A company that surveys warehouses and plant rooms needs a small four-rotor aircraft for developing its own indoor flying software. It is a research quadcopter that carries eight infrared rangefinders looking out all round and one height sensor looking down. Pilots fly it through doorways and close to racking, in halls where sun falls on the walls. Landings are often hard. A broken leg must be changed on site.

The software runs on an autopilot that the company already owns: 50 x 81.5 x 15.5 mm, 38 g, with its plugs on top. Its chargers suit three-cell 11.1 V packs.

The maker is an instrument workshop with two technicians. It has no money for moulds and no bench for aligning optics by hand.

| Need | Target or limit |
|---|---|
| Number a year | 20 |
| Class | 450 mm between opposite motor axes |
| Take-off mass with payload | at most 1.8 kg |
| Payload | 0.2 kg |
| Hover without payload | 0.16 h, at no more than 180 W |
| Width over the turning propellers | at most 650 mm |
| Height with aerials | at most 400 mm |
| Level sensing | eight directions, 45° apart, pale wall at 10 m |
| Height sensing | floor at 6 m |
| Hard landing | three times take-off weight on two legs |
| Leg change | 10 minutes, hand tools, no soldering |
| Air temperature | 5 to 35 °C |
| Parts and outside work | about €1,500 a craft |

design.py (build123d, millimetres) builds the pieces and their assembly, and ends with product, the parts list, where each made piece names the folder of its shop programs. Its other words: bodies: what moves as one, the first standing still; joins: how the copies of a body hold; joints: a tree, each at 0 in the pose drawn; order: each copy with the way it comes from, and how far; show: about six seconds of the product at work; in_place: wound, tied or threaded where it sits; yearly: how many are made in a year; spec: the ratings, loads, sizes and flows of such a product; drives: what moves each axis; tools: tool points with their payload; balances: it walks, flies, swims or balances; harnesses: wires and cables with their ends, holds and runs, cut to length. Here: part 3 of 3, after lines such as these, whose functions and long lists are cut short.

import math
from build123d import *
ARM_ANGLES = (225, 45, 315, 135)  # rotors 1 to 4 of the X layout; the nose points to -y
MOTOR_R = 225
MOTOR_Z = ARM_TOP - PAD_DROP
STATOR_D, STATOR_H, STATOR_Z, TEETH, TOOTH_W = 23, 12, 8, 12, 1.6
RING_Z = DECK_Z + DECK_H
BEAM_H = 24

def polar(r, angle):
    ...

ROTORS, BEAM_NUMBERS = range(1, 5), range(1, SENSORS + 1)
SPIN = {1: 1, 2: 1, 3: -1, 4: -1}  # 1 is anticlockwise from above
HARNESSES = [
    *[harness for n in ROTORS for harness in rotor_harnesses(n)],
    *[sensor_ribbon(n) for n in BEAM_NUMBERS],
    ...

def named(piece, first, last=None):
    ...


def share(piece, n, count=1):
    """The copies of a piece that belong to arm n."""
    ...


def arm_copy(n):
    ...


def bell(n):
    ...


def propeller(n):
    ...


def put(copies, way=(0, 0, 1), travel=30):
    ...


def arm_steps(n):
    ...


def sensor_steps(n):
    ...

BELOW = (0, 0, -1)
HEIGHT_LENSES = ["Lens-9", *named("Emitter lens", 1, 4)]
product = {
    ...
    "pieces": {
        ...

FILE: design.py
        "Ring screw": {"bought": "ISO7045 M3x16"},
        "Hub screw": {"bought": "TAPPING 2.2x6.5"},
        "Upper ring screw": {"bought": "TAPPING 2.2x9.5"},
        "Height sensor screw": {"bought": "ISO7380 M2.5x8"},
        "Height sensor nut": {"bought": "ISO10511 M2.5"},
    },
    "bodies": {"airframe": ["Power plate-1"], **{f"rotor {n}": bell(n) + propeller(n) for n in ROTORS}},
    "joints": [{"name": f"propeller {n}", "type": "hinge", "on": "airframe", "moves": f"rotor {n}",
                "at": [*polar(MOTOR_R, ARM_ANGLES[n - 1]), MOTOR_Z + STATOR_Z], "axis": [0, 0, SPIN[n]]} for n in ROTORS],
    # direct drive: 960 rpm/V is 0.01 N m/A, so 9 A rated and 13 A peak; hover with payload takes 0.06 N m, 8,500 rpm give 8 N
    "drives": [{"joint": f"propeller {n}", "by": [f"Stator core-{n}", f"Flux ring-{n}"], "rated": 0.09, "peak": 0.13, "speed": 51000} for n in ROTORS],
    "tools": [{"on": "Deck-1", "at": [0, 0, RING_Z + BEAM_H], "payload_kg": 0.2}],
    "joins": [
        # inserts and sleeves are melted in, and hold by their knurl
        *[[seated, "Pedestal-1", "press"] for seated in named("Post insert", 1, 4) + named("Pedestal sleeve", 1, 4)],
        *[[seated, "Deck-1", "press"] for seated in named("Deck insert", 1, 4)],
        # the bullets are sprung, and pull out by hand
        *[[plug, f"Controller board-{n}", "press"] for n in ROTORS for plug in share("Phase plug", n, 3)],
        *[[tie, held, "tie"] for n in ROTORS for tie in share("Leg tie", n, 4) for held in (arm_copy(n), f"Spacer cheek-{n}", f"Plain cheek-{n}")],
        *[[f"Controller tie-{n}", held, "tie"] for n in ROTORS for held in (arm_copy(n), f"Controller case-{n}", f"Controller lid-{n}")],
        ["Left mast tie-1", arm_copy(2), "tie"], ["Right mast tie-1", arm_copy(4), "tie"],
        *[["Feed tie-1", held, "tie"] for held in (arm_copy(3), *named("Black boot", 1, 2))],
        # the sleeves are shrunk on with hot air
        *[[sleeve, "Left mast tie-1", "press"] for sleeve in named("Red sleeve", 1, 2)], ["Violet sleeve-1", "Right mast tie-1", "press"],
        # the strap closes by hook and loop
        ["Battery strap-1", "Power plate-1", "tie"], ["Battery strap-1", "Battery-1", "tie"],
        # the foam is self-adhesive
        *[[foam, "Power plate-1", "glue"] for foam in named("Battery pad", 1, 2) + named("Mounting pad", 1, 3)],
        *[[foam, unit, "glue"] for foam, unit in zip(named("Mounting pad", 1, 4), ("Radio case-1", "Power module sleeve-1", "Buzzer-1", "Receiver case-1"))],
        ["Mounting pad-4", "Pedestal-1", "glue"],
        *[[foam, face, "glue"] for foam in named("Damping pad", 1, 4) for face in ("Top plate-1", "Autopilot base-1")],
        # pegs and seats centre each lens on its detector within 0.1; black glue holds them, and seals the barrel's foot against light
        *[[part, "Height sensor front-1", "glue"] for part in ("Height sensor board-1", *HEIGHT_LENSES)],
        *[[f"Optic block-{n}", f"{part}-{n}", "glue"] for n in BEAM_NUMBERS for part in ("Sensor board", "Lens")],
        *[[f"Carrier-{n}", f"Sensor board-{n}", "snap"] for n in BEAM_NUMBERS],
        ["Height sensor front-1", "Height sensor back-1", "snap"],
    ],
    "harnesses": HARNESSES,
    "order": [
        {"put": ["Power plate-1"]},
        {"group": "height sensor", "steps": [
            {"put": ["Height sensor board-1"]}, put("Height sensor front-1", BELOW), put(HEIGHT_LENSES, BELOW), put("Height sensor back-1")]},
        put("@height sensor", BELOW),
        put(named("Height sensor screw", 1, 2)),
        put(named("Height sensor nut", 1, 2), BELOW),
        *[step for n in ROTORS for step in (arm_steps(n), put(f"@arm {n}"), put(share("Frame screw", n + 6, 2), BELOW))],
        put(named("Mounting pad", 1, 3)),
        put(["Radio case-1", "Radio board-1", "Radio aerial-1"], (0, -1, 0.2), 40),
        put(["Power module sleeve-1", "Power module board-1"]),
        put("Buzzer-1"),
        put(["XT60 socket-1", "XT60 plug-1", *named("Black boot", 1, 3), "Red boot-1"], (0, -1, 0)),
        {"put": ["Feed tie-1"], "in_place": "tied"},
        put("Top plate-1"),
        put(named("Frame screw", 1, 12)),
        put(named("Damping pad", 1, 4)),
        put(["Autopilot base-1", "Autopilot cover-1", "Autopilot board-1", *named("Six-pin socket", 1, 4), *named("Four-pin socket", 1, 2),
             "Three-pin socket-1", "Two-pin socket-1"]),
        {"group": "pedestal", "steps": [
            {"put": ["Pedestal-1"]}, put(named("Pedestal sleeve", 1, 4), travel=60), put(named("Post insert", 1, 4)), put(named("Spacer", 1, 4))]},
        put("@pedestal"),
        put(named("Pedestal screw", 1, 4), travel=60),
        put("Mounting pad-4", (1, 1, 0)),
        put(["Receiver case-1", "Receiver board-1"], (1, 1, 0)),
        put(["Safety button-1", "Spare plug-1"], BELOW, 10),
        {"group": "deck", "steps": [{"put": ["Deck-1"]}, put(named("Deck insert", 1, 4))]},
        put("@deck"),
        put(named("Deck screw", 1, 4)),
        put("Lower ring-1"),
        put(named("Ring screw", 1, 4), travel=45),
        put("Hub board-1"),
        put(named("Hub screw", 1, 2)),
        *[step for n in BEAM_NUMBERS for step in (sensor_steps(n), put(f"@sensor {n}"))],
        put("Upper ring-1"),
        put(named("Upper ring screw", 1, 4)),
        {"put": ["Left mast tie-1", "Right mast tie-1"], "in_place": "tied"},
        {"put": [*named("Red sleeve", 1, 2), "Violet sleeve-1"], "in_place": "threaded"},
        *[put(propeller(n)) for n in ROTORS],
        put(named("Battery pad", 1, 2), BELOW),
        put(["Battery-1", "Battery cells-1", "Balance plug-1"], BELOW),
        {"put": ["Battery strap-1"], "in_place": "threaded"},
        # the halves of each XT60 pair come on their leads and are only pushed together here
        put(["XT60 socket-2", "XT60 plug-2", *named("Black boot", 4, 5), *named("Blue boot", 1, 2)], (1, 0, 0)),
    ],
    "show": [{"move": {f"propeller {n}": turns * 360 for n, turns in zip(ROTORS, reached)}, "seconds": 1.5, "steady": True}
             for reached in ((1, 1, 1, 1), (4, 4, 4, 4), (8, 7, 8, 7), (12, 11, 11, 10))],
    "spec": {"grams": 1400, "volts": 11.1, "watts": 180, "run_hours": 0.16},
}
